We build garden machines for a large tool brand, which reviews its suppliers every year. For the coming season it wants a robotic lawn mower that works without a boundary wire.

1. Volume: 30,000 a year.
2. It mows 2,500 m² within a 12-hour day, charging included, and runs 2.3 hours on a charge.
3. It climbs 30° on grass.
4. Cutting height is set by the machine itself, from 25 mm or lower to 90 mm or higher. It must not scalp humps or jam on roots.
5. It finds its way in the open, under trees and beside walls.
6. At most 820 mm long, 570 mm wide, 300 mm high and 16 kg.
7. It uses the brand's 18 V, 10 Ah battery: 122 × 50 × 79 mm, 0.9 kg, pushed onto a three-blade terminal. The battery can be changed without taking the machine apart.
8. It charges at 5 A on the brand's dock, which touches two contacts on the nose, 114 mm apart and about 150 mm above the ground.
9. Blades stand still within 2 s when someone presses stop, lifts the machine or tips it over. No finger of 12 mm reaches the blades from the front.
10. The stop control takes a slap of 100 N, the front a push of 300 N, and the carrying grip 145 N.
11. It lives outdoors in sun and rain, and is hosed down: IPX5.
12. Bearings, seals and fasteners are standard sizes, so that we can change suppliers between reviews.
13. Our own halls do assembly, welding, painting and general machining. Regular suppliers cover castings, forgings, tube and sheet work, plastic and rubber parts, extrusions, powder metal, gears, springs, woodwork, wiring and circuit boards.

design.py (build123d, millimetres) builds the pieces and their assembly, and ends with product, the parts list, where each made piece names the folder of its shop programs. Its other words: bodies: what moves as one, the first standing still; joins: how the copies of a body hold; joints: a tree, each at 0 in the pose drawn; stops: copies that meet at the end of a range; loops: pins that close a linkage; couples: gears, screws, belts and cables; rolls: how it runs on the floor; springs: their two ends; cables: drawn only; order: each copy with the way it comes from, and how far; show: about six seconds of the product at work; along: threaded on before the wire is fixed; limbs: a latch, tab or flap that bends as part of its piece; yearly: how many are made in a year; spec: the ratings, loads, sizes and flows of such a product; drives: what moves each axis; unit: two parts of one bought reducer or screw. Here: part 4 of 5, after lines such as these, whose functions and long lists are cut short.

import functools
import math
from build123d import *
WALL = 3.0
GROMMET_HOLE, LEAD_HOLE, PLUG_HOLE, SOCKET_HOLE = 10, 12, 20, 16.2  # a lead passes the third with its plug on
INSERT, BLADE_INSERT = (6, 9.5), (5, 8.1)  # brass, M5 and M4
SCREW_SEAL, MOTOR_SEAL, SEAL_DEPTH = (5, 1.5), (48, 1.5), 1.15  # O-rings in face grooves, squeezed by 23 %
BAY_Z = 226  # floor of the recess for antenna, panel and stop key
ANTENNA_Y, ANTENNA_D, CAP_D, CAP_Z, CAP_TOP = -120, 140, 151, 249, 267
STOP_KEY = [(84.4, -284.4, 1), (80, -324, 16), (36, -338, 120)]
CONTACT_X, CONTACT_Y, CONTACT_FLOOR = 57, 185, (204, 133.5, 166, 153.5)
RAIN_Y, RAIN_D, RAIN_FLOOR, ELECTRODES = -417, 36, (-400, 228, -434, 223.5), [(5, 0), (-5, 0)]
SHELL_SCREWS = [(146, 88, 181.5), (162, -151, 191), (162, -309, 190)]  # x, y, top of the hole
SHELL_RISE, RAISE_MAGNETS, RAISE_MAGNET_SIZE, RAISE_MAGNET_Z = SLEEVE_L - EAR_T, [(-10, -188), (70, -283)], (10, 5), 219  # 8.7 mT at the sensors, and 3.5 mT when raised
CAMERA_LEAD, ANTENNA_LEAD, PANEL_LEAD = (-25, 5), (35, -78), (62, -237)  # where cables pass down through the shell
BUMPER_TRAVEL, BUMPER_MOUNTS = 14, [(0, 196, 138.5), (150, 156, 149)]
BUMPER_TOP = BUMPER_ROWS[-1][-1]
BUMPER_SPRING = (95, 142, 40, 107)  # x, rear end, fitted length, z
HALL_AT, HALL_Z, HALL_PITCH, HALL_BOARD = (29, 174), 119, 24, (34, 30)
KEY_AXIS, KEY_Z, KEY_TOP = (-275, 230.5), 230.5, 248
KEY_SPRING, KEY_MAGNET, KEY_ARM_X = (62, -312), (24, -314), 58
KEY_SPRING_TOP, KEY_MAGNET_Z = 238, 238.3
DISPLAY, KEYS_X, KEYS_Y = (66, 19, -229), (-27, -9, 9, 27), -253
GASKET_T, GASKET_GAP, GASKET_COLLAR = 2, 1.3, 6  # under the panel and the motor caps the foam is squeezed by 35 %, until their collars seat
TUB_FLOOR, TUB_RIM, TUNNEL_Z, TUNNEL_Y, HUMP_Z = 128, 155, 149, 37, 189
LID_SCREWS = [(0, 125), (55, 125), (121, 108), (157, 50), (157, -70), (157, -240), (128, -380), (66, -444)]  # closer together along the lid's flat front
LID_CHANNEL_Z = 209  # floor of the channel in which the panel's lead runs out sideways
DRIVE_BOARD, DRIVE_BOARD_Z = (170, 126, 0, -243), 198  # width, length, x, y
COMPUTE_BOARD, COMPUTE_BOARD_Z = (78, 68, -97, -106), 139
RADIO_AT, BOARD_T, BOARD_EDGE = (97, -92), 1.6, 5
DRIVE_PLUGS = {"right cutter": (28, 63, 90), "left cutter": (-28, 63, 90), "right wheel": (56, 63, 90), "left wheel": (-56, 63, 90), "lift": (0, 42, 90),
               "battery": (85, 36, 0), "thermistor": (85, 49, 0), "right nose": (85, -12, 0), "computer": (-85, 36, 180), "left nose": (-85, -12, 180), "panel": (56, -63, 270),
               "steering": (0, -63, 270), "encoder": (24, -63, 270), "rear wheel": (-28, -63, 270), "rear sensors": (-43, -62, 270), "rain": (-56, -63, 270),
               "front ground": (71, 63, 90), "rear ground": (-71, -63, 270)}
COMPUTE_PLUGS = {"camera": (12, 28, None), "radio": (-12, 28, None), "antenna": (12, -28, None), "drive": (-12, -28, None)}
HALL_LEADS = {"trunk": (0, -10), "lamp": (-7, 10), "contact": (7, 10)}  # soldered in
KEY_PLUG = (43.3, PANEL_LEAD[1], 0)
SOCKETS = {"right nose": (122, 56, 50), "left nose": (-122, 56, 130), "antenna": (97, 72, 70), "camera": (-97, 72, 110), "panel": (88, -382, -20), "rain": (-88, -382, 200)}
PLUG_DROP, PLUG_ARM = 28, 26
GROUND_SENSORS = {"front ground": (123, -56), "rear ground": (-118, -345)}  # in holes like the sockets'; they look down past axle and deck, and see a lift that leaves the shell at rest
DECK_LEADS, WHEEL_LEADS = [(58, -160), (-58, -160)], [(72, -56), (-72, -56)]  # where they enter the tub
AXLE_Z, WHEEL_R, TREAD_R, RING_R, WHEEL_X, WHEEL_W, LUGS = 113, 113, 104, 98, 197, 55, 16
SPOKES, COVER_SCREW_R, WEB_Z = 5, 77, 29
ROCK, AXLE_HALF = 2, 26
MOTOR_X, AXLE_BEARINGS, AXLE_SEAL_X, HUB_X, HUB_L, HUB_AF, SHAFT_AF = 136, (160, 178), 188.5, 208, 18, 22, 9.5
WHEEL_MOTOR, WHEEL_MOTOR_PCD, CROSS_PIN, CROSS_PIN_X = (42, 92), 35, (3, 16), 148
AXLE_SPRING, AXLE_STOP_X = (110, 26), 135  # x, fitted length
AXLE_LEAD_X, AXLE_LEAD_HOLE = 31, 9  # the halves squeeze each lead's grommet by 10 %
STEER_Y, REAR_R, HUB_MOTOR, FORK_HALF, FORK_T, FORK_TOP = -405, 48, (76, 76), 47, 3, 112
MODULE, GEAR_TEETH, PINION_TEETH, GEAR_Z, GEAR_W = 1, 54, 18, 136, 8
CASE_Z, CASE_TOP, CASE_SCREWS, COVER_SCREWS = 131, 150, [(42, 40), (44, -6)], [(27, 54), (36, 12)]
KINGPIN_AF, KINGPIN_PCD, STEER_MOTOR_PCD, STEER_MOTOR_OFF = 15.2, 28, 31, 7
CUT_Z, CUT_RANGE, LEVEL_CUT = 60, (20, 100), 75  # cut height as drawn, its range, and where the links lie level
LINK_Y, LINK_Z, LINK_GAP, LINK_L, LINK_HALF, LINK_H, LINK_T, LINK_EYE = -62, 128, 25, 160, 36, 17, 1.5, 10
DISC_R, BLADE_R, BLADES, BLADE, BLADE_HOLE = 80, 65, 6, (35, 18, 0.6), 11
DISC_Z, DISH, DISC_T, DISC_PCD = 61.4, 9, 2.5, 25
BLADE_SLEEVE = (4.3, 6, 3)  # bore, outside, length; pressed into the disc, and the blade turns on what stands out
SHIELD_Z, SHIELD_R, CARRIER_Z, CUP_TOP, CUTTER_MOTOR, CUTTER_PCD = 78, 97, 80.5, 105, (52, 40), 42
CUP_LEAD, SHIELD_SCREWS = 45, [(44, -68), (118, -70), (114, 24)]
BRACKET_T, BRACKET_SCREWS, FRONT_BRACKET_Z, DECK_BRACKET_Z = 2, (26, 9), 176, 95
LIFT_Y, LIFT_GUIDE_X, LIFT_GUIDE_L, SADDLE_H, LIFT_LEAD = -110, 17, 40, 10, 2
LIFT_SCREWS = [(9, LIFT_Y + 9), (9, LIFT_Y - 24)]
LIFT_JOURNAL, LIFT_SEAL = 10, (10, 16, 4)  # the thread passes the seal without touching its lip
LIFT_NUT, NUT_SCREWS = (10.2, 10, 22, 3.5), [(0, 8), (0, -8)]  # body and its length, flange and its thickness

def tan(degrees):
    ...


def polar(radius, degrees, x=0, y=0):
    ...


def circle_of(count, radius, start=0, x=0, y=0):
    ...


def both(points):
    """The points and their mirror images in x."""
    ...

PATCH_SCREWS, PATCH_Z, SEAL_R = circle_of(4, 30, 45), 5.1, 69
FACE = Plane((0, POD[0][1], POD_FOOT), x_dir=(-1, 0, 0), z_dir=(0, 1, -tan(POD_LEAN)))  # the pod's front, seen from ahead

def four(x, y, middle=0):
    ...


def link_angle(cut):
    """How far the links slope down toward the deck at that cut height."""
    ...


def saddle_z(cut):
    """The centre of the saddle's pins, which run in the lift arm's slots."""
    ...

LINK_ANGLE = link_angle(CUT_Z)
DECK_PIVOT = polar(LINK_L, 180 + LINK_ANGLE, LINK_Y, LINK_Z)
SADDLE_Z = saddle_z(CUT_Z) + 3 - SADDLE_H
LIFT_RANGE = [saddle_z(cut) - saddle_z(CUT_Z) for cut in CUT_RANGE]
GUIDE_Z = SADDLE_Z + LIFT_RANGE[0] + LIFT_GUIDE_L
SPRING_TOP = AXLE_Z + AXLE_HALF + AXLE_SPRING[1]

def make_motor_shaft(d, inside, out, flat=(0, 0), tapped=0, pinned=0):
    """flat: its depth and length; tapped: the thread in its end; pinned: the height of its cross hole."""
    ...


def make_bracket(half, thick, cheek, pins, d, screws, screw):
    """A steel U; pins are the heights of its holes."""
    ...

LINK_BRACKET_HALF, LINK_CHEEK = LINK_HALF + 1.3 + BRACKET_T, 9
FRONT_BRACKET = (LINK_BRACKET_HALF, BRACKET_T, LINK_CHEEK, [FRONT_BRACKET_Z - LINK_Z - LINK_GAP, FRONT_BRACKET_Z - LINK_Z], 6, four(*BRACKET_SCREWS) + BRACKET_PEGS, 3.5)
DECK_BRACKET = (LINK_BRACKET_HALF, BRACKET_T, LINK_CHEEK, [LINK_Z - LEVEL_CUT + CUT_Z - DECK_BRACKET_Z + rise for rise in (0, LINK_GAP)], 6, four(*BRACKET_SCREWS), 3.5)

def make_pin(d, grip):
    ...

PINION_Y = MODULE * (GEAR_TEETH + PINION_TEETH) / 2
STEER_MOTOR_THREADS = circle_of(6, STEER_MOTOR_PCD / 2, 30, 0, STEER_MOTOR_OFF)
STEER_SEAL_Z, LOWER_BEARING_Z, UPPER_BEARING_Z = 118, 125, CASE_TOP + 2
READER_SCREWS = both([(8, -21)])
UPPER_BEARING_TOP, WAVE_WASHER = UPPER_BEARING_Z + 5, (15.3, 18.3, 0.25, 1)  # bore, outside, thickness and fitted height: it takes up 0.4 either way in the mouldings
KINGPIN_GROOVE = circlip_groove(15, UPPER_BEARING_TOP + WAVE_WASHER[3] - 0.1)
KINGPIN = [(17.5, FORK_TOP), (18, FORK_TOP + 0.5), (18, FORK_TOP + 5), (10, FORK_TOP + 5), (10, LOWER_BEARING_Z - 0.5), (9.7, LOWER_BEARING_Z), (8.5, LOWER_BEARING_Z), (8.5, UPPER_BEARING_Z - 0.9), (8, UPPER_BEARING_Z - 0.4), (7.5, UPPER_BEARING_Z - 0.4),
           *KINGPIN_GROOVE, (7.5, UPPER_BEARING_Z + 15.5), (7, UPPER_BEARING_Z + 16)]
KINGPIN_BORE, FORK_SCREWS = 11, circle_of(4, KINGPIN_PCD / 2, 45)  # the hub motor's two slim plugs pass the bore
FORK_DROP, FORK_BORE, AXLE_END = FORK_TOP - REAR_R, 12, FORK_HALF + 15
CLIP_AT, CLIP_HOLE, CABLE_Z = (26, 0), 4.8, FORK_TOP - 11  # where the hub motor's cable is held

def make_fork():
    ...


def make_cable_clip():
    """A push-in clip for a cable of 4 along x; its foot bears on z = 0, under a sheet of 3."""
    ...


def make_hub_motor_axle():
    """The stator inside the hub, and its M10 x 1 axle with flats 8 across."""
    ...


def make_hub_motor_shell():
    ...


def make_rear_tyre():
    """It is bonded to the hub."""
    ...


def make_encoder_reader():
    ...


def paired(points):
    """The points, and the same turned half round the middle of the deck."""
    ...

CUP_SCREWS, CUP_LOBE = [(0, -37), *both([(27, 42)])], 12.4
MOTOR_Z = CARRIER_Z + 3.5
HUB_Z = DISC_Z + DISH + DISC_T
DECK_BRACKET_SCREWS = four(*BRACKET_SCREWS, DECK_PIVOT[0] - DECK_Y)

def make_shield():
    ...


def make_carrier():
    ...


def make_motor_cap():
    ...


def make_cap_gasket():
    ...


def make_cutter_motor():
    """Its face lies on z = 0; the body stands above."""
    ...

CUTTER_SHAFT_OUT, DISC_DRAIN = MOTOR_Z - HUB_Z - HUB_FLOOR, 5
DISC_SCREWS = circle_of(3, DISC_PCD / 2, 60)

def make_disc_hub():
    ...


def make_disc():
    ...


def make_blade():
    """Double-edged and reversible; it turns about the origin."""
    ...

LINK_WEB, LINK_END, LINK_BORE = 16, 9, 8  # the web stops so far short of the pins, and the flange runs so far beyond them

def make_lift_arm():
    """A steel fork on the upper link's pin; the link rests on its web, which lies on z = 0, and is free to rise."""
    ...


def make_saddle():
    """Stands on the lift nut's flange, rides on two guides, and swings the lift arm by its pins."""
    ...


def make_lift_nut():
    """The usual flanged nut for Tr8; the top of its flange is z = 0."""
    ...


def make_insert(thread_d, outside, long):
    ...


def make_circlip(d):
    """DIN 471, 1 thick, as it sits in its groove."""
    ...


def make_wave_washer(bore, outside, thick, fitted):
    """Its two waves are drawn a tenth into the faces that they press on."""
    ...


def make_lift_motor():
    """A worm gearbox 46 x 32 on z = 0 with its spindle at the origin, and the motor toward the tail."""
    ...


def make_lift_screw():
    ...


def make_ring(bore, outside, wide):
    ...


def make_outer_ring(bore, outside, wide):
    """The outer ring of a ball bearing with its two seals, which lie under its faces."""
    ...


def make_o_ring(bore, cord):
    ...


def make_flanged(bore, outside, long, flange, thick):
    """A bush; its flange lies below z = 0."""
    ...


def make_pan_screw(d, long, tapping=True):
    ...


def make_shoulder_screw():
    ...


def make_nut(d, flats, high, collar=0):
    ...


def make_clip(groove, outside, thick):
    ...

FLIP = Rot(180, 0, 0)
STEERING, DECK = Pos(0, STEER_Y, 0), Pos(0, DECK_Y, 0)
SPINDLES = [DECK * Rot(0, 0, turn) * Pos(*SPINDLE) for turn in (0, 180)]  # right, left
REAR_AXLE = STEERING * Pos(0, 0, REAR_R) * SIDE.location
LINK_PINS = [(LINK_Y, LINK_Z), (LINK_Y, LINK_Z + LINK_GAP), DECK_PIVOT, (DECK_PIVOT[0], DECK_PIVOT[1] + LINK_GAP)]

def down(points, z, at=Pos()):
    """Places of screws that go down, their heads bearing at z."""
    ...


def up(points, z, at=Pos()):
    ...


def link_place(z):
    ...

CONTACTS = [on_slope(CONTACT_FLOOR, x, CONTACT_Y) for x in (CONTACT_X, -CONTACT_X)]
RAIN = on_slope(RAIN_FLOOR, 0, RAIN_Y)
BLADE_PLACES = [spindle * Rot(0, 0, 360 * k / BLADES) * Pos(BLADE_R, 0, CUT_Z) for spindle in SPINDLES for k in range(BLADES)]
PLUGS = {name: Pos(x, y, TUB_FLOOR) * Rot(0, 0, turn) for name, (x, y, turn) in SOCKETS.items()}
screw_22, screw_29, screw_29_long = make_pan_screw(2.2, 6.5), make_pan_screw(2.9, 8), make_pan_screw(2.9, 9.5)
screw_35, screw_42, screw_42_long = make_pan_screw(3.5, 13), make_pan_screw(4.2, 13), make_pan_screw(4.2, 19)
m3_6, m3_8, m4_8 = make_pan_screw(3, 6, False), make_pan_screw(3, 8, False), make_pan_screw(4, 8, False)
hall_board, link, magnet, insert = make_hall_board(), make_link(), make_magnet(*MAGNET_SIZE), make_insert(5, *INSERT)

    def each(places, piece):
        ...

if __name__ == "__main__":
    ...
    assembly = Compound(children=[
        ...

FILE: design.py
        STEERING * Pos(0, 0, UPPER_BEARING_Z) * make_ring(15, 18.4, 5),  # Upper bearing inner-1
        STEERING * Pos(0, 0, UPPER_BEARING_Z) * make_outer_ring(18.5, 24, 5),  # Upper bearing outer-1
        STEERING * Pos(0, 0, UPPER_BEARING_TOP) * make_wave_washer(*WAVE_WASHER),  # Wave washer-1
        STEERING * Pos(0, 0, KINGPIN_GROOVE[0][1] + 0.1) * make_circlip(15),  # Kingpin circlip-1
        STEERING * Pos(0, 0, UPPER_BEARING_Z + 8.5) * make_ring(15.04, 21, 5),  # Encoder ring-1
        STEERING * Pos(0, 0, CASE_TOP + WALL + 7) * make_encoder_reader(),  # Encoder reader-1
        *each(down(READER_SCREWS, CASE_TOP + WALL + 7 + BOARD_T, STEERING), screw_29),  # Reader screw
        STEERING * Pos(0, 0, FORK_TOP) * FLIP * make_fork(),  # Fork-1
        *each(up(FORK_SCREWS, FORK_TOP - FORK_T, STEERING), m4_8),  # Fork screw
        STEERING * Pos(*CLIP_AT, FORK_TOP - FORK_T) * make_cable_clip(),  # Cable clip-1
        REAR_AXLE * make_hub_motor_axle(),  # Hub motor axle-1
        REAR_AXLE * make_hub_motor_shell(),  # Hub motor shell-1
        REAR_AXLE * make_rear_tyre(),  # Rear tyre-1
        *each([REAR_AXLE * turn * Pos(0, 0, FORK_HALF + FORK_T) for turn in (Pos(), FLIP)], make_nut(10, 16, 8.4, 3)),  # Rear axle nut

        Pos(0, LINK_Y, FRONT_BRACKET_Z) * FLIP * make_bracket(*FRONT_BRACKET),  # Link bracket-1
        *each(up(four(*BRACKET_SCREWS, LINK_Y), FRONT_BRACKET_Z - BRACKET_T), screw_35),  # Link bracket screw
        link_place(LINK_Z) * Pos(0, 0, -LINK_EYE) * link,  # Deck link-1
        link_place(LINK_Z + LINK_GAP) * Rot(0, 180, 0) * Pos(0, 0, -LINK_EYE) * link,  # Deck link-2
        *each([Pos(side * LINK_HALF, y, z) * Rot(0, -90 * side, 0) for y, z in LINK_PINS for side in (1, -1)], make_flanged(6.04, LINK_BORE, 3, 12, 1)),  # Link bush
        *each([Pos(-LINK_BRACKET_HALF, y, z) * Rot(0, 90, 0) for y, z in LINK_PINS], make_pin(6, 2 * LINK_BRACKET_HALF)),  # Link pin
        *each([Pos(LINK_BRACKET_HALF + 0.17, y, z) * Rot(0, 90, 0) * Rot(0, 0, -90) for y, z in LINK_PINS], make_clip(5, 11, 0.7)),  # Link pin clip
        link_place(LINK_Z + LINK_GAP) * Rot(0, 180, 0) * Pos(0, 0, LINK_T - LINK_EYE) * make_lift_arm(),  # Lift arm-1
        Pos(0, LIFT_Y, HUMP_Z + WALL) * make_lift_motor(),  # Lift motor-1
        Pos(0, LIFT_Y, 0) * make_lift_screw(),  # Lift screw-1
        Pos(0, LIFT_Y, SADDLE_Z) * make_lift_nut(),  # Lift nut-1
        *each(up(NUT_SCREWS, SADDLE_Z - LIFT_NUT[3], Pos(0, LIFT_Y)), screw_29_long),  # Lift nut screw
        Pos(0, LIFT_Y, SADDLE_Z) * make_saddle(),  # Lift saddle-1
        Pos(0, LIFT_Y, HUMP_Z - 3) * make_ring(*LIFT_SEAL),  # Lift seal-1
        *each(up(both(LIFT_SCREWS), HUMP_Z), m3_8),  # Lift motor screw
        *each(down(both(LIFT_SCREWS), HUMP_Z + WALL - SEAL_DEPTH / 2), make_o_ring(*SCREW_SEAL)),  # Screw seal
        *each(up(both([(LIFT_GUIDE_X, LIFT_Y)]), GUIDE_Z), insert),  # Guide insert
        *each(up(both([(LIFT_GUIDE_X, LIFT_Y)]), GUIDE_Z - LIFT_GUIDE_L), make_shoulder_screw()),  # Lift guide
        DECK * make_carrier(),  # Motor carrier-1
        Pos(0, DECK_PIVOT[0], DECK_BRACKET_Z) * make_bracket(*DECK_BRACKET),  # Deck bracket-1
        *each(down(DECK_BRACKET_SCREWS, DECK_BRACKET_Z + BRACKET_T, DECK), screw_35),  # Deck bracket screw
        DECK * make_shield(),  # Deck shield-1
        *each(up(paired(SHIELD_SCREWS), SHIELD_Z, DECK), screw_35),  # Shield screw
        *each([spindle * Pos(0, 0, MOTOR_Z - SEAL_DEPTH / 2) for spindle in SPINDLES], make_o_ring(*MOTOR_SEAL)),  # Motor seal
        *each([spindle * Pos(0, 0, MOTOR_Z) for spindle in SPINDLES], make_cutter_motor()),  # Cutter motor
        *each([spindle * Pos(0, 0, MOTOR_Z) * FLIP for spindle in SPINDLES], make_motor_shaft(8, 29.9, CUTTER_SHAFT_OUT, (1, CUTTER_SHAFT_OUT - 2), 4)),  # Cutter motor shaft
        *each([screw for spindle in SPINDLES for screw in up(circle_of(4, CUTTER_PCD / 2, 45), CARRIER_Z, spindle)], m3_8),  # Cutter motor screw
        *each([spindle * Pos(0, 0, CUP_TOP - (GASKET_T - GASKET_GAP) / 2) for spindle in SPINDLES], make_cap_gasket()),  # Motor cap gasket
        *each([spindle * Pos(0, 0, CUP_TOP + GASKET_GAP) for spindle in SPINDLES], make_motor_cap()),  # Motor cap
        *each([screw for spindle in SPINDLES for screw in down(CUP_SCREWS, CUP_TOP + GASKET_GAP + WALL, spindle)], screw_35),  # Motor cap screw
        *each([spindle * Pos(0, 0, HUB_Z) for spindle in SPINDLES], make_disc_hub()),  # Disc hub
        *each([spindle * Pos(0, 0, HUB_Z) * FLIP for spindle in SPINDLES], make_pan_screw(4, 10, False)),  # Hub screw
        *each([spindle * Pos(0, 0, DISC_Z) for spindle in SPINDLES], make_disc()),  # Cutting disc
        *each([screw for spindle in SPINDLES for screw in up(DISC_SCREWS, DISC_Z + DISH, spindle)], m4_8),  # Disc screw
        *each([place * Pos(0, 0, BLADE_SLEEVE[2]) * FLIP for place in BLADE_PLACES], make_insert(4, *BLADE_INSERT)),  # Blade insert
        *each(BLADE_PLACES, make_ring(*BLADE_SLEEVE)),  # Blade sleeve
        *each(BLADE_PLACES, make_blade()),  # Blade
        *each([place * FLIP for place in BLADE_PLACES], make_pan_screw(4, 10, False)),  # Blade screw
    ])


# ---------------------------------------------------------------- the product

UP, DOWN, RIGHT, LEFT, AHEAD, ASTERN = [0, 0, 1], [0, 0, -1], [1, 0, 0], [-1, 0, 0], [0, 1, 0], [0, -1, 0]
GREY, BLACK, DARK = "#8f8d92 plastic", "#1b1b1c plastic", "#38383a plastic"
STAINLESS = "stainless steel 304"


def made(material, finish, *names):
    return {name: {"folder": name.lower().replace(" ", "_"), "material": material, "finish": finish} for name in names}


def bought(what, *names, **more):
    return {name: {"bought": what, **more} for name in names}


def screws(what, *names):
    return bought(what, *names, material=STAINLESS, finish="stainless steel")


def thread(d, pitch, points, z0, z1, male=False):
    return [{"male": male, "d": d, "pitch": pitch, "from": [x, y, z0], "to": [x, y, z1]} for x, y in points]


def copies(name, last, first=1):
    return [f"{name}-{k}" for k in range(first, last + 1)]


def share(name, count, k):
    """The k-th set of so many copies."""
    return copies(name, count * k, count * (k - 1) + 1)


def put(names, way=None, travel=40, **more):
    return {"put": [names] if isinstance(names, str) else names, **({"from": way, "travel": travel} if way else {}), **more}


def group(name, *steps):
    return {"group": name, "steps": list(steps)}


def point(place, x=0, y=0, z=0):
    return [round(v, 3) for v in (place * Pos(x, y, z)).position]


def normal(place, sign=1):
    return [round(sign * v, 5) for v in Plane(place).z_dir]


def hinge(name, on, moves, at, axis, **more):
    return {"name": name, "type": "hinge", "on": on, "moves": moves, "at": list(at), "axis": axis, **more}


WHEEL_DRIVE = "brushless planetary gear motor 42 mm, 18 V 30 W, 90:1, 40 rpm, 6 N m, Hall sensors, shaft cross-drilled 3"
HUB_DRIVE = "brushless hub motor 76 x 76, 18 V 22 W, planetary gear 30:1, 95 rpm, 2 N m, Hall sensors"
STEER_DRIVE = "spur gear motor 37 mm with leads, 12 V, 35 rpm, 0.7 N m"
LIFT_DRIVE = "worm gear motor 46 x 32, 18 V 3 W, 60 rpm, 0.15 N m, with pulse encoder, lead screw Tr8 x 2 on a 10 mm journal, and nut"
CUTTER_DRIVE = "brushless motor 52 x 40, 18 V 55 W, 2800 rpm, 0.18 N m, two sealed 608 bearings, Hall sensors, thermistor in the winding"
ENCODER = "absolute magnetic encoder, ring 15 x 21 and reader, 3.3 V"
SIDES = ((1, "right", RIGHT), (2, "left", LEFT))

PIECES = {
    **made("ASA", GREY, "Shell", "Antenna cap", "Rain sensor"),
    **made("ASA", DARK, "Hood", "Panel"),
    **made("ASA", BLACK, "Right vent", "Left vent", "Scoop", "Antenna base", "Bezel", "Wheel cover", "Bumper"),
    **made("ASA", "#d8282a plastic", "Stop key"),
    **made("PC", "#eeeeee plastic", "Right lamp lens", "Left lamp lens"),
    **made("PC", "clear", "Display window", "Camera window"),
    **made("PP", BLACK, "Tub", "Lid", "Right skirt", "Left skirt", "Rear guard", "Hub cap"),
    **made("PP", DARK, "Deck shield"),
    **made("PP", "#c8502a plastic", "Wheel body"),
    **made("PP-GF30", BLACK, "Hatch", "Grip pocket", "Motor carrier", "Motor cap"),
    **made("PP-GF30", DARK, "Grip bar"),
    **made("PA6-GF30", BLACK, "Upper axle housing", "Lower axle housing", "Steering case", "Steering cover", "Steering gear", "Cutting disc", "Contact holder"),
    **made("acetal (POM)", "white plastic", "Lift saddle"),
    **made("TPE", "#242424 rubber", "Tread", "Rear tyre"),
    **made("silicone", "#58585a rubber", "Key mat"),
    **made("foam", "black foam", "Battery pad", "Hatch gasket", "Motor cap gasket", "Panel gasket"),  # closed-cell EPDM sponge
    **made("aluminium A380", "black paint", "Pod base"),
    **made("aluminium 6063-T6", "aluminium", "Heat sink"),
    **made("aluminium 6061-T6", "aluminium", "Bearing sleeve"),
    **made("steel DC01", "zinc steel", "Deck link", "Lift arm", "Deck bracket", "Link bracket", "Axle bracket", "Motor plate", "Fork"),
    **made("brass C260", "nickel", "Charging contact"),
    **made("stainless steel 420", "stainless steel", "Blade"),
    **made("stainless steel 303", "stainless steel", "Wheel shaft", "Kingpin"),
    **made(STAINLESS, "stainless steel", "Axle pin", "Link pin", "Axle spring", "Bumper spring", "Key spring"),
    **made("sintered stainless steel", "stainless steel", "Wheel hub", "Disc hub"),
    **made("sintered steel", "steel", "Pinion"),
    **made("FR4", "green", "Drive board", "Compute board", "Key board", "Bump sensor board"),
    **bought(WHEEL_DRIVE, "Wheel motor", material="steel", finish="steel", grams=670, threads=thread(4, 0.7, circle_of(4, WHEEL_MOTOR_PCD / 2, 45), 0, -8)),
    **bought(WHEEL_DRIVE, "Wheel motor shaft", material="steel", finish="steel", grams=12),
    **bought(HUB_DRIVE, "Hub motor axle", material="steel", finish="steel", grams=780, threads=[t for way in (1, -1) for t in thread(10, 1, [(0, 0)], way * FORK_HALF, way * AXLE_END, True)]),
    **bought(HUB_DRIVE, "Hub motor shell", material="aluminium", finish="black paint", grams=380),
    **bought(STEER_DRIVE, "Steering motor", material="steel", finish="zinc steel", grams=163, threads=thread(3, 0.5, STEER_MOTOR_THREADS, 0, 3)),
    **bought(STEER_DRIVE, "Steering motor shaft", material="steel", finish="steel", grams=7),
    **bought(LIFT_DRIVE, "Lift motor", material="steel", finish="zinc steel", grams=160, threads=thread(3, 0.5, [(x, y - LIFT_Y) for x, y in both(LIFT_SCREWS)], 0, 7)),
    **bought(LIFT_DRIVE, "Lift screw", material=STAINLESS, finish="stainless steel", grams=28),
    **bought(LIFT_DRIVE, "Lift nut", material="brass", finish="brass", grams=12),
    **bought(CUTTER_DRIVE, "Cutter motor", material="steel", finish="zinc steel", grams=425, threads=thread(3, 0.5, circle_of(4, CUTTER_PCD / 2, 45), 0, 7)),
    **bought(CUTTER_DRIVE, "Cutter motor shaft", material="steel", finish="steel", grams=15, threads=thread(4, 0.7, [(0, 0)], CUTTER_SHAFT_OUT, CUTTER_SHAFT_OUT - 10)),
    **bought(ENCODER, "Encoder ring", material="ferrite", finish="black", grams=5),
    **bought(ENCODER, "Encoder reader", material="FR4", finish="green", grams=2),
    **bought("lithium-ion battery pack 18 V 10 Ah, ten 21700 cells, with protection board, thermistor and fuse", "Battery", material="ABS", finish="#24508c plastic", grams=900),
    **bought("three-blade terminal block for a slide-in battery pack, 30 A, with lead", "Battery terminal", material="PA6", finish="black plastic", grams=14),
    **bought("multi-band RTK satellite antenna with receiver, 90 x 24, 5 V 1 W", "Antenna", material="ceramic", finish="white", grams=140, threads=thread(3, 0.5, PATCH_SCREWS, 0, 6)),
    **bought("stereo and time-of-flight camera module, sealed to IP67, 5 V 2 W", "Camera", material="aluminium", finish="#101218 plastic", grams=70),
    **bought("4G, Wi-Fi and Bluetooth radio module with antennas, 5 V 1 W", "Radio module", material="FR4", finish="steel", grams=18),
    **bought("solder-down vision module 40 x 40, 10 TOPS, with 2 GB LPDDR4, 16 GB flash, clock and power management, 5 V 5 W", "Processor", material="FR4", finish="steel", grams=12),
    **bought("self-adhesive acrylic thermal pad 40 x 40 x 0.8", "Thermal pad", material="acrylic", finish="grey rubber", grams=3),
    **bought("graphic LCD 128 x 32 with backlight, 3.3 V", "Display", material="glass", finish="#dfe8ea plastic", grams=14),
    **bought("white LED strip 18 V 1 W", "Lamp", material="aluminium", finish="white", grams=1),
    **bought("strip brush with nylon bristles", "Wheel brush", material="PA6", finish="#8c2418 plastic", grams=28),
    **bought("silicone sponge cord seal 3 mm, joined to a ring", "Cord seal", material="silicone", finish="white rubber", grams=8),
    **bought("ORING 136x2", "Cap seal"), **bought("ORING 37x2.5", "Case seal"), **bought("ORING 5x1.5", "Screw seal"), **bought("ORING 48x1.5", "Motor seal"),
    **bought("snap-in breather with PTFE membrane, for a 6 mm hole", "Breather", material="TPE", finish="black rubber", grams=1),
    **bought("M12 panel socket with sealing ring and pigtail, fitted from inside, IP67; each lead has its own coding", "Lead socket", material="PA6", finish="black plastic", grams=10,
             threads=thread(16, 1.5, [(0, 0)], 0, -12, True) + thread(12, 1, [(0, 0)], -12, -4)),
    **bought("time-of-flight distance sensor in a sealed M16 x 1.5 housing with lead, fitted from inside, IP67, 3.3 V", "Ground sensor", material="PA6", finish="black plastic", grams=10,
             threads=thread(16, 1.5, [(0, 0)], 0, -12, True)),
    **bought("thin brass lock nut M16 x 1.5, 19 x 2.8", "Socket nut", material="brass", finish="nickel", grams=3, threads=thread(16, 1.5, [(0, 0)], 0, 2.8)),
    **bought("angled M12 plug with coupling nut, moulded onto its lead, IP67", "Lead plug", material="PA6", finish="black plastic", grams=12, threads=thread(12, 1, [(0, 0)], -9, -1.5, True)),
    **{name: {"bought": f"slit sealing grommet of EPDM for a {hole} mm hole in a 3 mm panel, for a cable of {cable} mm", "material": "rubber", "finish": "black rubber", "grams": grams, "flexible": True}
       for name, hole, cable, grams in (("Grommet", GROMMET_HOLE, 4, 1), ("Small grommet", GROMMET_HOLE, 3, 1), ("Plug grommet", PLUG_HOLE, "4 to 4.5", 3), ("Panel grommet", PLUG_HOLE, 3, 3))},
    **bought("push-in nylon clip for a 4 mm cable, 4.8 mm hole, 3 mm panel", "Cable clip", material="PA6", finish="black plastic", grams=0.5),
    **bought("slit silicone cable grommet for an 11 mm bore and a 4 mm cable", "Kingpin grommet", material="silicone", finish="white rubber", grams=0.8),
    **bought("sealed ball bearing 6001-2RS, 12 x 28 x 8", "Wheel bearing inner", "Wheel bearing outer", material="steel", finish="steel"),
    **bought("sealed ball bearing 6903-2RS, 17 x 30 x 7", "Lower bearing inner", "Lower bearing outer", material="steel", finish="steel"),
    **bought("sealed ball bearing 6802-2RS, 15 x 24 x 5", "Upper bearing inner", "Upper bearing outer", material="steel", finish="steel"),
    **bought("nitrile lip seal 12 x 22 x 7", "Wheel seal", material="rubber", finish="black rubber", grams=4),
    **bought("nitrile lip seal 20 x 32 x 5", "Kingpin seal", material="rubber", finish="black rubber", grams=4),
    **bought("nitrile lip seal 10 x 16 x 4", "Lift seal", material="rubber", finish="black rubber", grams=1),
    **bought("flanged plain bush 8 x 10 x 10, flange 15 x 1, acetal", "Axle bush", material="acetal (POM)", finish="white plastic", grams=0.6),
    **bought("flanged plain bush 6 x 8 x 4, flange 12 x 1, acetal", "Link bush", material="acetal (POM)", finish="white plastic", grams=0.2),
    **bought("external circlip DIN 471, 12 x 1", "Circlip", material="spring steel", finish="blackened steel", grams=0.5, flexible=True),
    **bought("external circlip DIN 471, 15 x 1", "Kingpin circlip", material="spring steel", finish="blackened steel", grams=0.7, flexible=True),
    **bought("wave spring washer 15.3 x 18.3 x 0.25, 2 high when free", "Wave washer", material="spring steel", finish="blackened steel", grams=0.2, flexible=True),
    **bought("spacer sleeve 12.2 x 16 x 10", "Bearing spacer", material="steel", finish="steel", grams=6.6),
    **bought("flanged spacer sleeve 4.3 x 6 x 12, flange 11 x 1", "Shell sleeve", material=STAINLESS, finish="stainless steel", grams=2),
    **bought("flanged spacer sleeve 5.3 x 8 x 12, flange 13 x 1", "Grip sleeve", material=STAINLESS, finish="stainless steel", grams=3.5),
    **screws("DIN6799 7", "Axle pin clip"), **screws("DIN6799 5", "Link pin clip"), **screws("ISO2338 3x10", "Electrode"),
    **bought("MAGNET 6x3", "Bumper magnet", "Key magnet"), **bought("MAGNET 10x5", "Shell magnet"), **bought("INSERT M5x9.5", "Guide insert", "Grip insert"), **bought("INSERT M4x8.1", "Blade insert"),
    **bought("shoulder screw ISO 7379, 6 x 40, M5", "Lift guide", material=STAINLESS, finish="stainless steel", grams=12, threads=thread(5, 0.8, [(0, 0)], -LIFT_GUIDE_L, -LIFT_GUIDE_L - 9, True)),
    **bought("plain spacer sleeve 4.3 x 6 x 3", "Blade sleeve", material=STAINLESS, finish="stainless steel", grams=0.3),
    **bought("extra large washer ISO 7094 M5", "Bumper washer", material=STAINLESS, finish="stainless steel", grams=3.6),
    **bought("large washer ISO 7093 M8", "Wheel washer", material=STAINLESS, finish="stainless steel", grams=6.3),
    **screws("ISO7040 M8", "Wheel nut"), **screws("ISO10511 M10x1", "Rear axle nut"),
    **bought("slotted spring pin ISO 8752 3 x 16, heavy duty, 6.32 kN", "Cross pin", material="spring steel", finish="blackened steel", grams=0.53, flexible=True),
    **screws("ISO7045 M3x6 with locking patch", "Heat sink screw", "Patch screw", "Bezel screw", "Steering motor screw"),
    **screws("ISO7045 M3x8 with locking patch", "Lift motor screw", "Cutter motor screw"),
    **screws("ISO7045 M4x8 with locking patch", "Wheel motor screw", "Fork screw", "Disc screw"), **screws("ISO7045 M4x10 with locking patch", "Hub screw", "Blade screw"),
    **screws("ISO7045 M4x12 with locking patch", "Pod screw"), **screws("ISO7045 M5x25", "Grip ear screw"),
    **screws("TAPPING 2.2x6.5", "Key board screw", "Camera screw"),
    **screws("TAPPING 2.9x8", "Board screw", "Reader screw"), **screws("TAPPING 2.9x9.5", "Sensor screw", "Lift nut screw", "Terminal screw", "Tunnel screw"),
    **screws("TAPPING 3.5x13", "Lid screw", "Hatch screw", "Antenna cap screw", "Antenna screw", "Hood screw", "Panel screw", "Axle screw", "Wheel cover screw",
             "Steering cover screw", "Link bracket screw", "Deck bracket screw", "Shield screw", "Motor cap screw"),
    **screws("TAPPING 4.2x13", "Case screw"), **screws("TAPPING 4.2x19", "Bumper screw", "Grip screw", "Skirt screw", "Axle bracket screw"), **screws("TAPPING 4.2x25", "Shell screw")}

ON_SHELL = {1: ("Shell", "Right lamp lens", "Left lamp lens", "Right vent", "Left vent", "Scoop", "Rain sensor", "Grip pocket", "Grip bar", "Right skirt", "Left skirt", "Rear guard",
                "Antenna base", "Small grommet", "Antenna", "Antenna cap", "Cap seal", "Panel", "Panel gasket", "Panel grommet", "Tunnel screw", "Display window", "Key mat", "Key board", "Display",
                "Pod base", "Hood", "Bezel", "Camera window", "Camera"),
            2: ("Shell magnet", "Grip insert", "Grip sleeve", "Grip ear screw", "Grip screw", "Lamp", "Contact holder", "Charging contact", "Electrode", "Wheel brush", "Bumper spring", "Bump sensor board",
                "Key spring", "Bezel screw", "Camera screw"),
            3: ("Bumper washer", "Bumper screw", "Antenna cap screw", "Antenna screw"), 4: ("Sensor screw", "Patch screw", "Panel screw", "Key board screw", "Hood screw", "Pod screw"),
            6: ("Shell sleeve", "Shell screw"), 8: ("Skirt screw",)}  # by their number of copies
BODIES = {
    "chassis": ["Tub-1"],
    "shell": [copy for count, names in ON_SHELL.items() for name in names for copy in copies(name, count)],
    "bumper": ["Bumper-1", *copies("Bumper magnet", 2)],
    "stop key": ["Stop key-1", *copies("Key magnet", 2)],
    "axle": ["Upper axle housing-1", "Lower axle housing-1", *copies("Axle screw", 12), *copies("Axle bush", 2), *copies("Wheel motor", 2), *copies("Motor plate", 2),
             *copies("Wheel motor screw", 8), *copies("Wheel bearing outer", 4), *copies("Bearing sleeve", 2), *copies("Wheel seal", 2), *copies("Grommet", 2)],
    **{f"{side} wheel": [*(f"{name}-{k}" for name in ("Wheel body", "Tread", "Wheel cover", "Hub cap", "Wheel hub", "Wheel shaft", "Wheel motor shaft", "Cross pin", "Bearing spacer", "Circlip", "Wheel washer", "Wheel nut")),
                         *share("Wheel bearing inner", 2, k), *share("Wheel cover screw", SPOKES, k)] for k, side, _ in SIDES},
    "fork": ["Fork-1", "Cable clip-1", "Kingpin-1", "Kingpin grommet-1", "Steering gear-1", "Lower bearing inner-1", "Upper bearing inner-1", "Wave washer-1", "Kingpin circlip-1", "Encoder ring-1", "Hub motor axle-1", *copies("Fork screw", 4), *copies("Rear axle nut", 2)],
    "steering pinion": ["Pinion-1", "Steering motor shaft-1"],
    "rear wheel": ["Hub motor shell-1", "Rear tyre-1"],
    "lift screw": ["Lift screw-1"],
    "saddle": ["Lift saddle-1", "Lift nut-1", *copies("Lift nut screw", 2)],
    "lift arm": ["Lift arm-1"],
    "lower link": ["Deck link-1", *share("Link bush", 2, 1), *share("Link bush", 2, 3)],
    "upper link": ["Deck link-2", *share("Link bush", 2, 2), *share("Link bush", 2, 4)],
    "deck": ["Motor carrier-1", "Deck shield-1", "Deck bracket-1", *copies("Deck bracket screw", 4), *copies("Shield screw", 6), *copies("Cutter motor", 2), *copies("Cutter motor screw", 8), *copies("Motor cap", 2),
             *copies("Motor seal", 2), *copies("Motor cap gasket", 2), *copies("Motor cap screw", 6), *copies("Plug grommet", 6, 5), *copies("Link pin", 4, 3), *copies("Link pin clip", 4, 3)],
    **{f"{side} disc": [*(f"{name}-{k}" for name in ("Cutting disc", "Disc hub", "Cutter motor shaft", "Hub screw")), *share("Disc screw", 3, k), *share("Blade insert", BLADES, k), *share("Blade sleeve", BLADES, k), *share("Blade screw", BLADES, k)] for k, side, _ in SIDES},
    **{f"blade {k}": [f"Blade-{k}"] for k in range(1, 2 * BLADES + 1)}}

JOINS = [
    *([name, "Shell-1", "glue"] for name in ("Right lamp lens-1", "Left lamp lens-1", "Right vent-1", "Left vent-1", "Scoop-1", "Rain sensor-1", *copies("Lamp", 2), *copies("Contact holder", 2), *copies("Shell magnet", 2))),
    *([f"Charging contact-{k}", f"Contact holder-{k}", "glue"] for k in (1, 2)),
    *([f"Electrode-{k}", "Rain sensor-1", "glue"] for k in (1, 2)),
    *([f"Bumper magnet-{k}", "Bumper-1", "glue"] for k in (1, 2)), *([f"Key magnet-{k}", "Stop key-1", "glue"] for k in (1, 2)),
    ["Display window-1", "Panel-1", "glue"], ["Display-1", "Key board-1", "solder"], ["Camera window-1", "Bezel-1", "glue"],
    ["Processor-1", "Compute board-1", "solder"], ["Thermal pad-1", "Processor-1", "glue"], ["Battery pad-1", "Battery-1", "glue"], ["Breather-1", "Tub-1", "snap"], ["Breather-2", "Lid-1", "snap"],
    *([f"Tread-{k}", f"Wheel body-{k}", "overmould"] for k in (1, 2)), *([f"Hub cap-{k}", f"Wheel cover-{k}", "snap"] for k in (1, 2)),
    *([f"Wheel bearing inner-{k}", f"Wheel shaft-{(k + 1) // 2}", "press"] for k in (1, 2, 3, 4)), *([f"Cross pin-{k}", f"Wheel shaft-{k}", "press"] for k in (1, 2)),
    ["Upper axle housing-1", "Lower axle housing-1", "glue"],  # a bead of liquid gasket that only seals, while the screws hold
    ["Cable clip-1", "Fork-1", "snap"], ["Rear tyre-1", "Hub motor shell-1", "glue"], ["Pinion-1", "Steering motor shaft-1", "press"], ["Encoder ring-1", "Kingpin-1", "glue"], ["Kingpin grommet-1", "Kingpin-1", "press"],
    ["Lower bearing outer-1", "Steering case-1", "press"], ["Upper bearing outer-1", "Steering cover-1", "press"], ["Kingpin seal-1", "Steering case-1", "press"],
    ["Lift seal-1", "Tub-1", "press"],
    *([f"Guide insert-{k}", "Tub-1", "press"] for k in (1, 2)), *([f"Grip insert-{k}", "Shell-1", "press"] for k in (1, 2)),  # knurled, and melted in with a hot tip
    *([f"{name}-{k + 1}", f"Cutting disc-{k // BLADES + 1}", "press"] for name in ("Blade insert", "Blade sleeve") for k in range(2 * BLADES)),
    *([f"Link bush-{k}", f"Deck link-{1 if k in (1, 2, 5, 6) else 2}", "press"] for k in range(1, 9))]

FLOAT_ANGLE = link_angle(HUMP_Z - LINK_CHEEK - LINK_GAP - LINK_Z + LEVEL_CUT) - LINK_ANGLE  # until the deck bracket meets the tub
KEY_ANGLE = math.degrees(math.asin((KEY_Z - BAY_Z) / (KEY_AXIS[0] - STOP_KEY[-1][1])))
BUMPER_SWING = math.degrees(math.asin(BUMPER_TRAVEL / 2 / BUMPER_MOUNTS[1][0]))  # one outer mount at each end of its slot
JOINTS = [
    hinge("rock", "chassis", "axle", (0, 0, AXLE_Z), AHEAD, range=[-ROCK, ROCK], lifted=True),
    *(hinge(f"{side} wheel", "axle", f"{side} wheel", (way[0] * (WHEEL_X + WHEEL_W / 2), 0, AXLE_Z), RIGHT) for _, side, way in SIDES),
    hinge("steer", "chassis", "fork", (0, STEER_Y, LOWER_BEARING_Z), UP, range=[-90, 90]),
    hinge("steering pinion", "chassis", "steering pinion", (0, STEER_Y + PINION_Y, CASE_TOP), UP),
    hinge("rear wheel", "fork", "rear wheel", (0, STEER_Y, REAR_R), RIGHT),
    {"name": "lift", "type": "slide", "on": "chassis", "moves": "saddle", "at": [0, LIFT_Y, SADDLE_Z], "axis": UP, "range": LIFT_RANGE, "after": {"float": 0}},
    hinge("lift screw", "chassis", "lift screw", (0, LIFT_Y, HUMP_Z), UP),
    hinge("lift arm", "chassis", "lift arm", (0, *LINK_PINS[1]), RIGHT),
    hinge("float", "lift arm", "upper link", (0, *LINK_PINS[1]), RIGHT, range=[FLOAT_ANGLE, 0], after={"lift": 0}),
    hinge("deck", "upper link", "deck", (0, *LINK_PINS[3]), RIGHT),
    hinge("lower link", "chassis", "lower link", (0, *LINK_PINS[0]), RIGHT),
    *(hinge(f"{side} disc", "deck", f"{side} disc", point(SPINDLES[k - 1], z=MOTOR_Z), UP) for k, side, _ in SIDES),
    *(hinge(f"blade {k + 1}", f"{SIDES[k // BLADES][1]} disc", f"blade {k + 1}", point(place), UP) for k, place in enumerate(BLADE_PLACES)),
    {"name": "shell", "type": "slide", "on": "chassis", "moves": "shell", "at": [0, SHELL_SCREWS[1][1], TUB_RIM], "axis": UP, "range": [0, SHELL_RISE], "holds_by": "hand"},
    hinge("stop key", "shell", "stop key", (0, *KEY_AXIS), RIGHT, range=[0, KEY_ANGLE]),
    {"name": "bumper", "type": "turn-slide", "on": "shell", "moves": "bumper", "at": [0, BUMPER_MOUNTS[0][1], BUMPER_TOP], "axis": ASTERN, "about": UP,
     "range": {"slide": [0, BUMPER_TRAVEL], "turn": [-BUMPER_SWING, BUMPER_SWING]}, "after": {"bumper.slide": BUMPER_TRAVEL / 2}}]


def wheel_drive_steps(k, way):
    inner, outer, inward = share("Wheel bearing inner", 2, k), share("Wheel bearing outer", 2, k), [-way[0], 0, 0]
    return [put([f"Wheel motor-{k}", f"Wheel motor shaft-{k}"]), put(f"Motor plate-{k}", way), put(share("Wheel motor screw", 4, k), way),
            group(f"shaft {k}", put(f"Wheel shaft-{k}"),  # it stands on the press's anvil while it takes its bearings, and is pinned to the motor afterwards
                  group(f"bearings {k}", put(f"Bearing sleeve-{k}"), put([inner[1], outer[1]], inward), put(f"Bearing spacer-{k}", inward), put([inner[0], outer[0]], inward)),
                  put(f"@bearings {k}", way, 100), put(f"Circlip-{k}", way, 70), put(f"Wheel seal-{k}", way, 70)),
            put(f"@shaft {k}", way), put(f"Cross pin-{k}", [0, way[0], 0], 20)]


def wheel_steps(k, way):
    inward = [-way[0], 0, 0]
    return [put(f"Wheel body-{k}"), put(f"Tread-{k}", way), put(f"Wheel cover-{k}", way), put(share("Wheel cover screw", SPOKES, k), inward, 50), put(f"Wheel hub-{k}", inward, 50)]


def link_steps(link, pins):
    return [put(f"Deck link-{link}"), put([f"Link bush-{2 * pin - 1}" for pin in pins], RIGHT, 10), put([f"Link bush-{2 * pin}" for pin in pins], LEFT, 10)]


def pin_steps(k):
    return [put(f"Link pin-{k}", LEFT, 90), put(f"Link pin clip-{k}", AHEAD, 12)]


FACING, BEHIND = normal(FACE.location), normal(FACE.location, -1)
ORDER = [
    put("Tub-1"), put(copies("Guide insert", 2), DOWN), put("Lift seal-1", DOWN), put("Breather-1", DOWN),
    put(copies("Lead socket", 6) + copies("Ground sensor", 2), UP), put(copies("Socket nut", 8), DOWN, 15), put("Battery terminal-1", UP), put(copies("Terminal screw", 2), UP),
    put(copies("Screw seal", 4), UP), put(["Lift motor-1", "Lift screw-1"], UP, 90), put(copies("Lift motor screw", 4), DOWN),
    group("steering", put("Steering case-1"), put(["Lower bearing inner-1", "Lower bearing outer-1"], DOWN, 20), put("Kingpin seal-1", DOWN, 20), put("Kingpin-1", DOWN, 60), put("Steering gear-1", UP),
          group("steering drive", put("Steering cover-1"), put(["Upper bearing inner-1", "Upper bearing outer-1"], UP, 20), put(["Steering motor-1", "Steering motor shaft-1"], UP, 30),
                put(copies("Steering motor screw", 4), DOWN, 20), put("Pinion-1", DOWN, 20)),
          put("@steering drive", UP), put(copies("Steering cover screw", 4), UP), put("Wave washer-1", UP, 20), put("Kingpin circlip-1", UP, 20), put("Encoder ring-1", UP, 20), put("Encoder reader-1", UP, 20), put(copies("Reader screw", 2), UP, 20), put("Case seal-1", DOWN, 30)),
    put("@steering", UP, 60), put(copies("Case screw", 4), UP), put("Fork-1", DOWN), put(copies("Fork screw", 4), DOWN, 20),
    put("Kingpin grommet-1", DOWN, 15), put("Cable clip-1", DOWN, 15),  # round the hub motor's lead, once its plugs have passed up the fork and the kingpin
    group("rear wheel", put(["Hub motor axle-1", "Hub motor shell-1"]), put("Rear tyre-1", RIGHT, 80)), put("@rear wheel", DOWN, 60), put("Rear axle nut-1", RIGHT, 16), put("Rear axle nut-2", LEFT, 16),
    group("deck", put("Motor carrier-1"), put("Deck bracket-1", UP), put(copies("Deck bracket screw", 4), UP, 70),
          group("upper link", *link_steps(2, (2, 4))), put("@upper link", UP), *pin_steps(4),
          group("lift arm", put("Lift arm-1"), put("Lift saddle-1", [0, *polar(-1, LINK_ANGLE)], 45)), put("@lift arm", DOWN, 30),
          group("lower link", *link_steps(1, (1, 3))), put("@lower link", AHEAD, 60), *pin_steps(3), put("Link bracket-1", UP, 70), *pin_steps(1), *pin_steps(2),
          *(step for k in (1, 2) for step in (
              put(f"Motor seal-{k}", UP), put([f"Cutter motor-{k}", f"Cutter motor shaft-{k}"], UP), put(share("Cutter motor screw", 4, k), DOWN, 20), put(f"Motor cap gasket-{k}", UP),
              put(f"Motor cap-{k}", UP), put(share("Motor cap screw", 3, k), UP), put(f"Plug grommet-{4 + k}", UP, 10)))),
    put("@deck", DOWN, 120), put(copies("Link bracket screw", 4), DOWN, 70), put(copies("Lift guide", 2), DOWN, 60),
    put("Lift nut-1", DOWN, 45), put(copies("Lift nut screw", 2), DOWN, 45),  # the nut is spun up the screw into the saddle, which stands on its guides
    put(copies("Disc hub", 2), DOWN, 20), put(copies("Hub screw", 2), DOWN, 20), put("Deck shield-1", DOWN), put(copies("Shield screw", 6), DOWN),
    put("Axle bracket-1", DOWN), put(copies("Axle bracket screw", 4), DOWN, 60), put(copies("Axle spring", 2), DOWN),
    group("axle", put("Lower axle housing-1"), put(copies("Axle bush", 2), UP),
          *(step for k, side, way in SIDES for step in (group(f"{side} drive", *wheel_drive_steps(k, way)), put(f"@{side} drive", UP, 50))),
          put(copies("Grommet", 2), UP, 15), put("Upper axle housing-1", UP), put(copies("Axle screw", 12), UP)),
    put("@axle", DOWN, 90), put("Axle pin-1", ASTERN, 46), put("Axle pin clip-1", DOWN, 20),
    put(copies("Plug grommet", 4), UP, 10), put("Drive board-1", UP),  # the motors' leads are passed up into the tub with their plugs on
    group("computer", put("Compute board-1"), put("Processor-1", UP), put("Thermal pad-1", UP), put("Heat sink-1", UP), put(copies("Heat sink screw", 2), DOWN, 20)),
    put("@computer", UP, 70), put("Radio module-1", UP, 70), put(copies("Board screw", 10), UP, 70), put("Cord seal-1", UP, 70),
    group("lid", put("Lid-1"), put("Breather-2", UP, 10)), put("@lid", UP, 80), put(copies("Lid screw", len(both(LID_SCREWS))), UP, 70),
    group("battery", put("Battery-1"), put("Battery pad-1", UP)), put("@battery", DOWN, 100), put("Hatch gasket-1", DOWN), put("Hatch-1", DOWN), put(copies("Hatch screw", 4), DOWN),

    group("top", put("Shell-1"), put(copies("Grip insert", 2), DOWN), put(copies("Shell magnet", 2), DOWN), put(copies("Lamp", 2), UP, 70), put(["Right lamp lens-1", "Left lamp lens-1"], UP, 70), put(["Right vent-1", "Left vent-1", "Scoop-1"], UP),
          *(step for k in (1, 2) for step in (group(f"contact {k}", put(f"Contact holder-{k}"), put(f"Charging contact-{k}", normal(CONTACTS[0]), 20)), put(f"@contact {k}", normal(CONTACTS[0]), 20))),
          group("rain sensor", put("Rain sensor-1"), put(copies("Electrode", 2), normal(RAIN), 15)), put("@rain sensor", UP, 20),
          group("antenna", put("Antenna base-1"), put("Small grommet-1", UP, 10), put("Antenna-1", UP), put(copies("Patch screw", 4), DOWN, 20), put("Cap seal-1", UP), put("Antenna cap-1", UP), put(copies("Antenna cap screw", 3), DOWN, 30)),
          put("Panel gasket-1", UP), put("Panel grommet-1", UP), put(copies("Key spring", 2), UP), group("stop key", put("Stop key-1"), put(copies("Key magnet", 2), DOWN, 15)),
          group("panel", put("Panel-1"), put("Display window-1", UP), put("Key mat-1", DOWN, 20), put("@stop key", ASTERN, 70), group("key board", put("Key board-1"), put("Display-1", UP)), put("@key board", DOWN, 20), put(copies("Key board screw", 4), DOWN, 20)),
          put("@panel", UP), put([*copies("Panel screw", 4), "Tunnel screw-1"], DOWN),
          group("pod", put("Pod base-1"), group("camera", put("Bezel-1"), put("Camera window-1", FACING, 20), put("Camera-1", BEHIND, 20), put(copies("Camera screw", 2), BEHIND, 30)),
                put("@camera", FACING), put(copies("Bezel screw", 2), FACING, 20), put("Hood-1", UP), put(copies("Hood screw", 4), DOWN, 50)),
          put("@pod", UP, 70), put(copies("Pod screw", 4), DOWN), put("@antenna", UP), put(copies("Antenna screw", 3), DOWN),
          group("grip", put("Grip pocket-1"), put("Grip bar-1", ASTERN), put(copies("Grip screw", 2), AHEAD, 30)), put("@grip", AHEAD, 50),
          put(copies("Bump sensor board", 2), DOWN), put(copies("Sensor screw", 4), DOWN),
          group("bumper", put("Bumper-1"), put(copies("Bumper magnet", 2), UP, 10), put(copies("Bumper spring", 2), UP, 15)), put("@bumper", DOWN), put(copies("Bumper washer", 3), DOWN), put(copies("Bumper screw", 3), DOWN)),
    put("@top", UP, 160), put(copies("Shell sleeve", 6) + copies("Grip sleeve", 2), DOWN, 160), put(copies("Shell screw", 6) + copies("Grip ear screw", 2), DOWN, 160),
    put(copies("Lead plug", 6), DOWN, 30),  # the shell's leads hang down round the closed tub, and are plugged in from below
    put(["Right skirt-1", "Left skirt-1"], DOWN, 70), put("Rear guard-1", DOWN, 70), put(copies("Wheel brush", 2), DOWN, 60), put(copies("Skirt screw", 8), DOWN, 70),
    *(step for k, side, way in SIDES for step in (group(f"{side} wheel", *wheel_steps(k, way)), put(f"@{side} wheel", way, 70), put(f"Wheel washer-{k}", way), put(f"Wheel nut-{k}", way), put(f"Hub cap-{k}", way, 20))),
    *(step for k in (1, 2) for step in (group(f"disc {k}", put(f"Cutting disc-{k}"), put(share("Blade insert", BLADES, k), DOWN, 15), put(share("Blade sleeve", BLADES, k), DOWN, 10), put(share("Blade", BLADES, k), DOWN, 10), put(share("Blade screw", BLADES, k), DOWN, 20)),
                                        put(f"@disc {k}", DOWN), put(share("Disc screw", 3, k), DOWN, 20)))]


def cable(d, *corners):
    """A cable along straight runs, with bends of three diameters' radius and more. A corner is (x, y, z), and its body if that isn't the chassis."""
    points, bodies = [Vector(*tuple(c)[:3]) for c in corners], [(*c, "chassis")[3] for c in corners]
    ways = [(b - a).normalized() for a, b in zip(points, points[1:])]
    through = [(bodies[0], points[0], ways[0])]
    for body_name, at, before, after in zip(bodies[1:], points[1:], ways, ways[1:]):
        reach = 3.1 * d * tan(before.get_angle(after) / 2)
        through += [(body_name, at - before * reach, before), (body_name, at + after * reach, after)] if reach > 0.5 else [(body_name, at, after)]
    through.append((bodies[-1], points[-1], ways[-1]))
    return {"d": d, "finish": "black rubber", "through": [[name, [round(v, 2) for v in at], [round(v, 3) for v in way]] for name, at, way in through]}


def plug(plugs, name, x, y, z):
    """The mouth of a socket on the board that lies at x, y, z."""
    return x + plugs[name][0], y + plugs[name][1], z + BOARD_T + (6 if plugs[name][2] is None else 3.4)


def drive_plug(name):
    return plug(DRIVE_PLUGS, name, *DRIVE_BOARD[2:], DRIVE_BOARD_Z)


def compute_plug(name):
    return plug(COMPUTE_PLUGS, name, *COMPUTE_BOARD[2:], COMPUTE_BOARD_Z)


def mowing(turns):
    return {"right disc": 360 * turns, "left disc": -360 * turns, "float": 0}


def over(place, z):
    return *place[:2], z


def on_shell(*corners):
    return [(*corner, "shell") for corner in corners]


def into_plug(name):
    """The last corner of a lead, and its end in the angled plug."""
    return [point(PLUGS[name], PLUG_ARM + reach, 0, -PLUG_DROP) for reach in (15, 0)]


def out_of_socket(name, z):
    """The start of a socket's pigtail, and its first corner."""
    return over(SOCKETS[name], TUB_FLOOR + WALL + 14), over(SOCKETS[name], z)


def round_the_nose(name, s):
    """The way of the camera's or the antenna's lead over the lid and down in front of the tub."""
    return [*on_shell((s * 76, 66, 165), (s * 76, 128, 165)), (s * 118, 123, 142), *into_plug(name)]


def side_cables(k, side, s):
    """The cables that are alike on both sides; s is 1 on the right and -1 on the left."""
    trunk, lamp, contact = ((s * HALL_AT[0] + x, HALL_AT[1] + y, HALL_Z + BOARD_T) for x, y in HALL_LEADS.values())
    wheel, deck, cup = WHEEL_LEADS[k - 1], DECK_LEADS[k - 1], point(SPINDLES[k - 1], y=CUP_LEAD)
    return [
        cable(4, (s * (MOTOR_X - WHEEL_MOTOR[1]), 0, AXLE_Z, "axle"), (s * AXLE_LEAD_X, 0, AXLE_Z, "axle"), (s * AXLE_LEAD_X, -46, AXLE_Z, "axle"), over(wheel, 100), over(wheel, 184),
              (s * 72, -140, 203), (s * 68, -163, 203), drive_plug(f"{side} wheel")),
        cable(4.5, (*point(SPINDLES[k - 1], y=CUTTER_MOTOR[0] / 2, z=MOTOR_Z + 2.6), "deck"), (*over(cup, MOTOR_Z + 2.6), "deck"), (*over(cup, 143), "deck"), (s * 118, -190, 143, "deck"), (s * 92, -156, 150),
              over(deck, 155), over(deck, 211.5), (s * 58, -128, 209), (s * 30, -128, 205), drive_plug(f"{side} cutter")),
        cable(4.5, *on_shell(trunk, over(trunk, 139), (s * 60, 131, 129), (s * 130, 131, 124)), *into_plug(f"{side} nose")),
        cable(4, *out_of_socket(f"{side} nose", 154.5), (s * 130, -10, 177), (s * 112, -130, 196), (s * 110, -255, 198.5), drive_plug(f"{side} nose")),
        cable(2, *on_shell(lamp, over(lamp, 137), (s * 75, 180, 122), (s * 120, 190, 114.3), (s * 155.5, 186, 114.3), (s * 170.7, 177.6, 120.6))),
        cable(2.6, *on_shell(contact, over(contact, 129), (s * 46, 191, 130), (s * (CONTACT_X - 3), 193, 133.5)))]


# Supply rails
#   18 V (21 V charged), 25 A peak: the battery, through its protection board, the drive board's 25 A fuse and the main switch of two MOSFETs. The power key or the dock turns the switch on,
#     and the controller holds it; a long press turns it off, and then drivers and converters are dead.
#   Charging, 5 A: from the nose contacts through a 7.5 A fuse, two MOSFETs back to back and a shunt. The controller reads the dock's voltage, the current and the pack's thermistor.
#   5 V, 3 A: step-down converter on the drive board, for the compute board, camera, antenna, radio and the motors' Hall sensors.
#   3.3 V, 0.5 A: regulator on the drive board, for the controller, the stop circuit, the key board, the bump, lift and ground sensors and the encoders.
# Stop circuit
#   Each of two lines from the key board is high only while it is fed, its magnet is there and the stop key is up. If either drops, a latch on the drive board brakes all five brushless motors,
#     whose drivers stay awake, and blocks both H-bridges, without the controller. The discs stand within a second, and only the controller's start sequence sets the latch again.
#   The controller drops the same latch on a bump, on tilt, when either Hall sensor on the drive board sees the shell rise, and when either ground sensor sees the lawn fall away.
# Loads, their drivers and their cables
#   Wheel motors and rear hub motor, 4.2 A peak at most, limited to 4.7 A: one 8 A three-phase driver each; 8 cores (3 phases, 5 V, ground, 3 Hall signals).
#     The front ones bow freely between axle and tub; the rear one passes the kingpin and has two slim plugs.
#   Cutter motors, 4.7 A peak: one 8 A three-phase driver each; 9 cores, with a thermistor by which the controller eases off a hot motor, and a slack loop between deck and tub.
#   Steering motor, pulsed down to 12 V and limited to 0.8 A, and lift motor, limited to 0.4 A: one 3.6 A H-bridge each; 2 cores, and 5 with the lift's pulse encoder.
#   Steering encoder and ground sensors, 4 cores each, and rain electrodes, 2 wires: controller inputs.
#   Each nose cable, 6 cores: a charging contact on three poles of its M12 plug, a lamp on the lamps' transistor and a bump sensor, joined on the bump sensor board.
#   Panel cable, 9 cores: display, keys, power key and the two stop lines.
#   Camera, antenna and radio: one screened cable each to the compute board, which has a 4-core link to the drive board, on a larger plug than theirs.
CABLES = [
    cable(5, (12, 45, 146), (34, 45, 146), (62, 45, 158), (60, 0, 164), (88, -50, 176), (100, -130, 195), (103, -207, 200), drive_plug("battery")),
    cable(2, (12, 45, 150), (33, 45, 150), (57, 45, 160), (56, 0, 165.5), (84, -51, 177.5), (96, -130, 197), (97, -194, 202), drive_plug("thermistor")),
    *(lead for k, side, way in SIDES for lead in side_cables(k, side, way[0])),
    cable(4, (FORK_HALF - 3, STEER_Y, REAR_R + 7.5, "fork"), (FORK_HALF - 3, STEER_Y, CABLE_Z, "fork"), (0, STEER_Y, CABLE_Z, "fork"), (0, STEER_Y, 186), (-28, -388, 200), drive_plug("rear wheel")),
    cable(2, (-3.2, STEER_Y, KINGPIN[-1][1] - 2), (-3.2, STEER_Y, 180), (-43, -385, 198), drive_plug("rear sensors")),
    cable(3, (0, STEER_Y + PINION_Y + STEER_MOTOR_OFF + 17, 203), drive_plug("steering")),
    cable(3, (12, STEER_Y - 19, 161), (30, STEER_Y - 19, 165), (34, -380, 185), (24, -335, 203), drive_plug("encoder")),
    cable(3, (0, LIFT_Y - 64, 203), drive_plug("lift")),
    cable(3, over(GROUND_SENSORS["front ground"], TUB_FLOOR + WALL + 14), over(GROUND_SENSORS["front ground"], 160), (80, -110, 178), (80, -145, 203), drive_plug("front ground")),
    cable(3, over(GROUND_SENSORS["rear ground"], TUB_FLOOR + WALL + 14), over(GROUND_SENSORS["rear ground"], 180), (-72, -332, 203), drive_plug("rear ground")),
    *(cable(1.4, *on_shell(point(RAIN, x, 0, -3.5), (x, RAIN_Y + x / 6, 211), (-90, RAIN_Y + x / 6, 211), (-130, -412 + x / 6, 168)), (-150, -400 + x / 6, 138),
            *(Vector(at) + (0, x / 6, 0) for at in into_plug("rain"))) for x, _ in ELECTRODES),
    *(cable(3, *out_of_socket(name, 200), (DRIVE_PLUGS[name][0], -330, 203), drive_plug(name)) for name in ("rain", "panel")),
    cable(3, *on_shell((*KEY_PLUG[:2], 233.5), over(PANEL_LEAD, 233.5), over(PANEL_LEAD, LID_CHANNEL_Z + 1.6), (112, PANEL_LEAD[1], LID_CHANNEL_Z + 1.6), (152, -262, 191), (152, -345, 170)),
          (150, -400, 138), *into_plug("panel")),
    cable(4, drive_plug("computer"), (-102, -207, 200), (-103, -140, 200), over(compute_plug("drive"), 178), compute_plug("drive")),
    cable(4, *on_shell((CAMERA_LEAD[0], 61, 216), over(CAMERA_LEAD, 222), over(CAMERA_LEAD, 186)), *round_the_nose("camera", -1)),
    cable(3, *out_of_socket("camera", 154.5), (-90, 36, 159), over(compute_plug("camera"), 172), compute_plug("camera")),
    cable(3, *on_shell((*polar(45, 50, 0, ANTENNA_Y), 237), over(ANTENNA_LEAD, 237), over(ANTENNA_LEAD, 214.5), (76, -10, 191)), *round_the_nose("antenna", 1)),
    cable(3, *out_of_socket("antenna", 154.5), (88, 36, 159), (70, -12, 178), (-58, -24, 182), (-60, -105, 180), over(compute_plug("antenna"), 176), compute_plug("antenna")),
    cable(3, (RADIO_AT[0], -70, 140.6), (RADIO_AT[0], -70, 165), (80, -28, 160), (20, -30, 173.5), (-20, -30, 173.5), (-96, -26, 158), over(compute_plug("radio"), 166), compute_plug("radio"))]

product = {
    "name": "Wire-free all-wheel-drive robotic lawn mower",
    "yearly": 30000,
    "pieces": PIECES, "bodies": BODIES, "joins": JOINS, "joints": JOINTS, "order": ORDER, "cables": CABLES,
    "stops": [*({"joint": "rock", "at": at, "between": ["Upper axle housing-1", "Tub-1"]} for at in (-ROCK, ROCK)),
              {"joint": "lift", "at": LIFT_RANGE[0], "between": ["Lift saddle-1", "Lift guide-1"]}, {"joint": "lift", "at": LIFT_RANGE[1], "between": ["Lift saddle-1", "Tub-1"]},
              {"joint": "float", "at": 0, "between": ["Deck link-2", "Lift arm-1"]}, {"joint": "float", "at": FLOAT_ANGLE, "between": ["Deck bracket-1", "Tub-1"]},
              *({"joint": "stop key", "at": at, "between": ["Stop key-1", "Shell-1"]} for at in (0, KEY_ANGLE)),
              {"joint": "shell", "at": 0, "between": ["Shell-1", "Tub-1"]}, {"joint": "shell", "at": SHELL_RISE, "between": ["Shell sleeve-1", "Tub-1"]},
              *({"joint": "bumper.slide", "at": at, "between": ["Bumper-1", "Shell-1"]} for at in (0, BUMPER_TRAVEL))],
    "loops": [{"between": ["lower link", "deck"], "at": [0, *LINK_PINS[2]], "axis": RIGHT},
              {"between": ["lift arm", "saddle"], "type": "slot", "at": [0, LIFT_Y, saddle_z(CUT_Z)], "axis": RIGHT, "along": [0, *polar(1, LINK_ANGLE)]}],
    "couples": [{"follows": "steering pinion", "drive": "steer", "ratio": -GEAR_TEETH / PINION_TEETH, "between": ["Pinion-1", "Steering gear-1"]},
                {"follows": "lift screw", "drive": "lift", "ratio": -360 / LIFT_LEAD, "between": ["Lift screw-1", "Lift nut-1"], "unit": True}],
    "limbs": [{"name": f"key {k}", "of": "Key mat-1", "box": [[x - 5.1, -5.2, -2], [x + 5.1, 5.2, 2.7]], "at": [x, 5.2, -0.6], "axis": RIGHT, "range": [0, 5.2]} for k, x in enumerate(KEYS_X, 1)],
    "springs": [*({"copy": f"Axle spring-{k}", "from": ["axle", [way[0] * AXLE_SPRING[0], 0, AXLE_Z + AXLE_HALF]], "to": ["chassis", [way[0] * AXLE_SPRING[0], 0, SPRING_TOP]]} for k, _, way in SIDES),
                *({"copy": f"Key spring-{k}", "from": ["shell", [way[0] * KEY_SPRING[0], KEY_SPRING[1], BAY_Z]], "to": ["stop key", [way[0] * KEY_SPRING[0], KEY_SPRING[1], KEY_SPRING_TOP]]} for k, _, way in SIDES),
                *({"copy": f"Bumper spring-{k}", "from": ["shell", [way[0] * BUMPER_SPRING[0], BUMPER_SPRING[1], BUMPER_SPRING[3]]],
                   "to": ["bumper", [way[0] * BUMPER_SPRING[0], BUMPER_SPRING[1] + BUMPER_SPRING[2], BUMPER_SPRING[3]]]} for k, _, way in SIDES)],
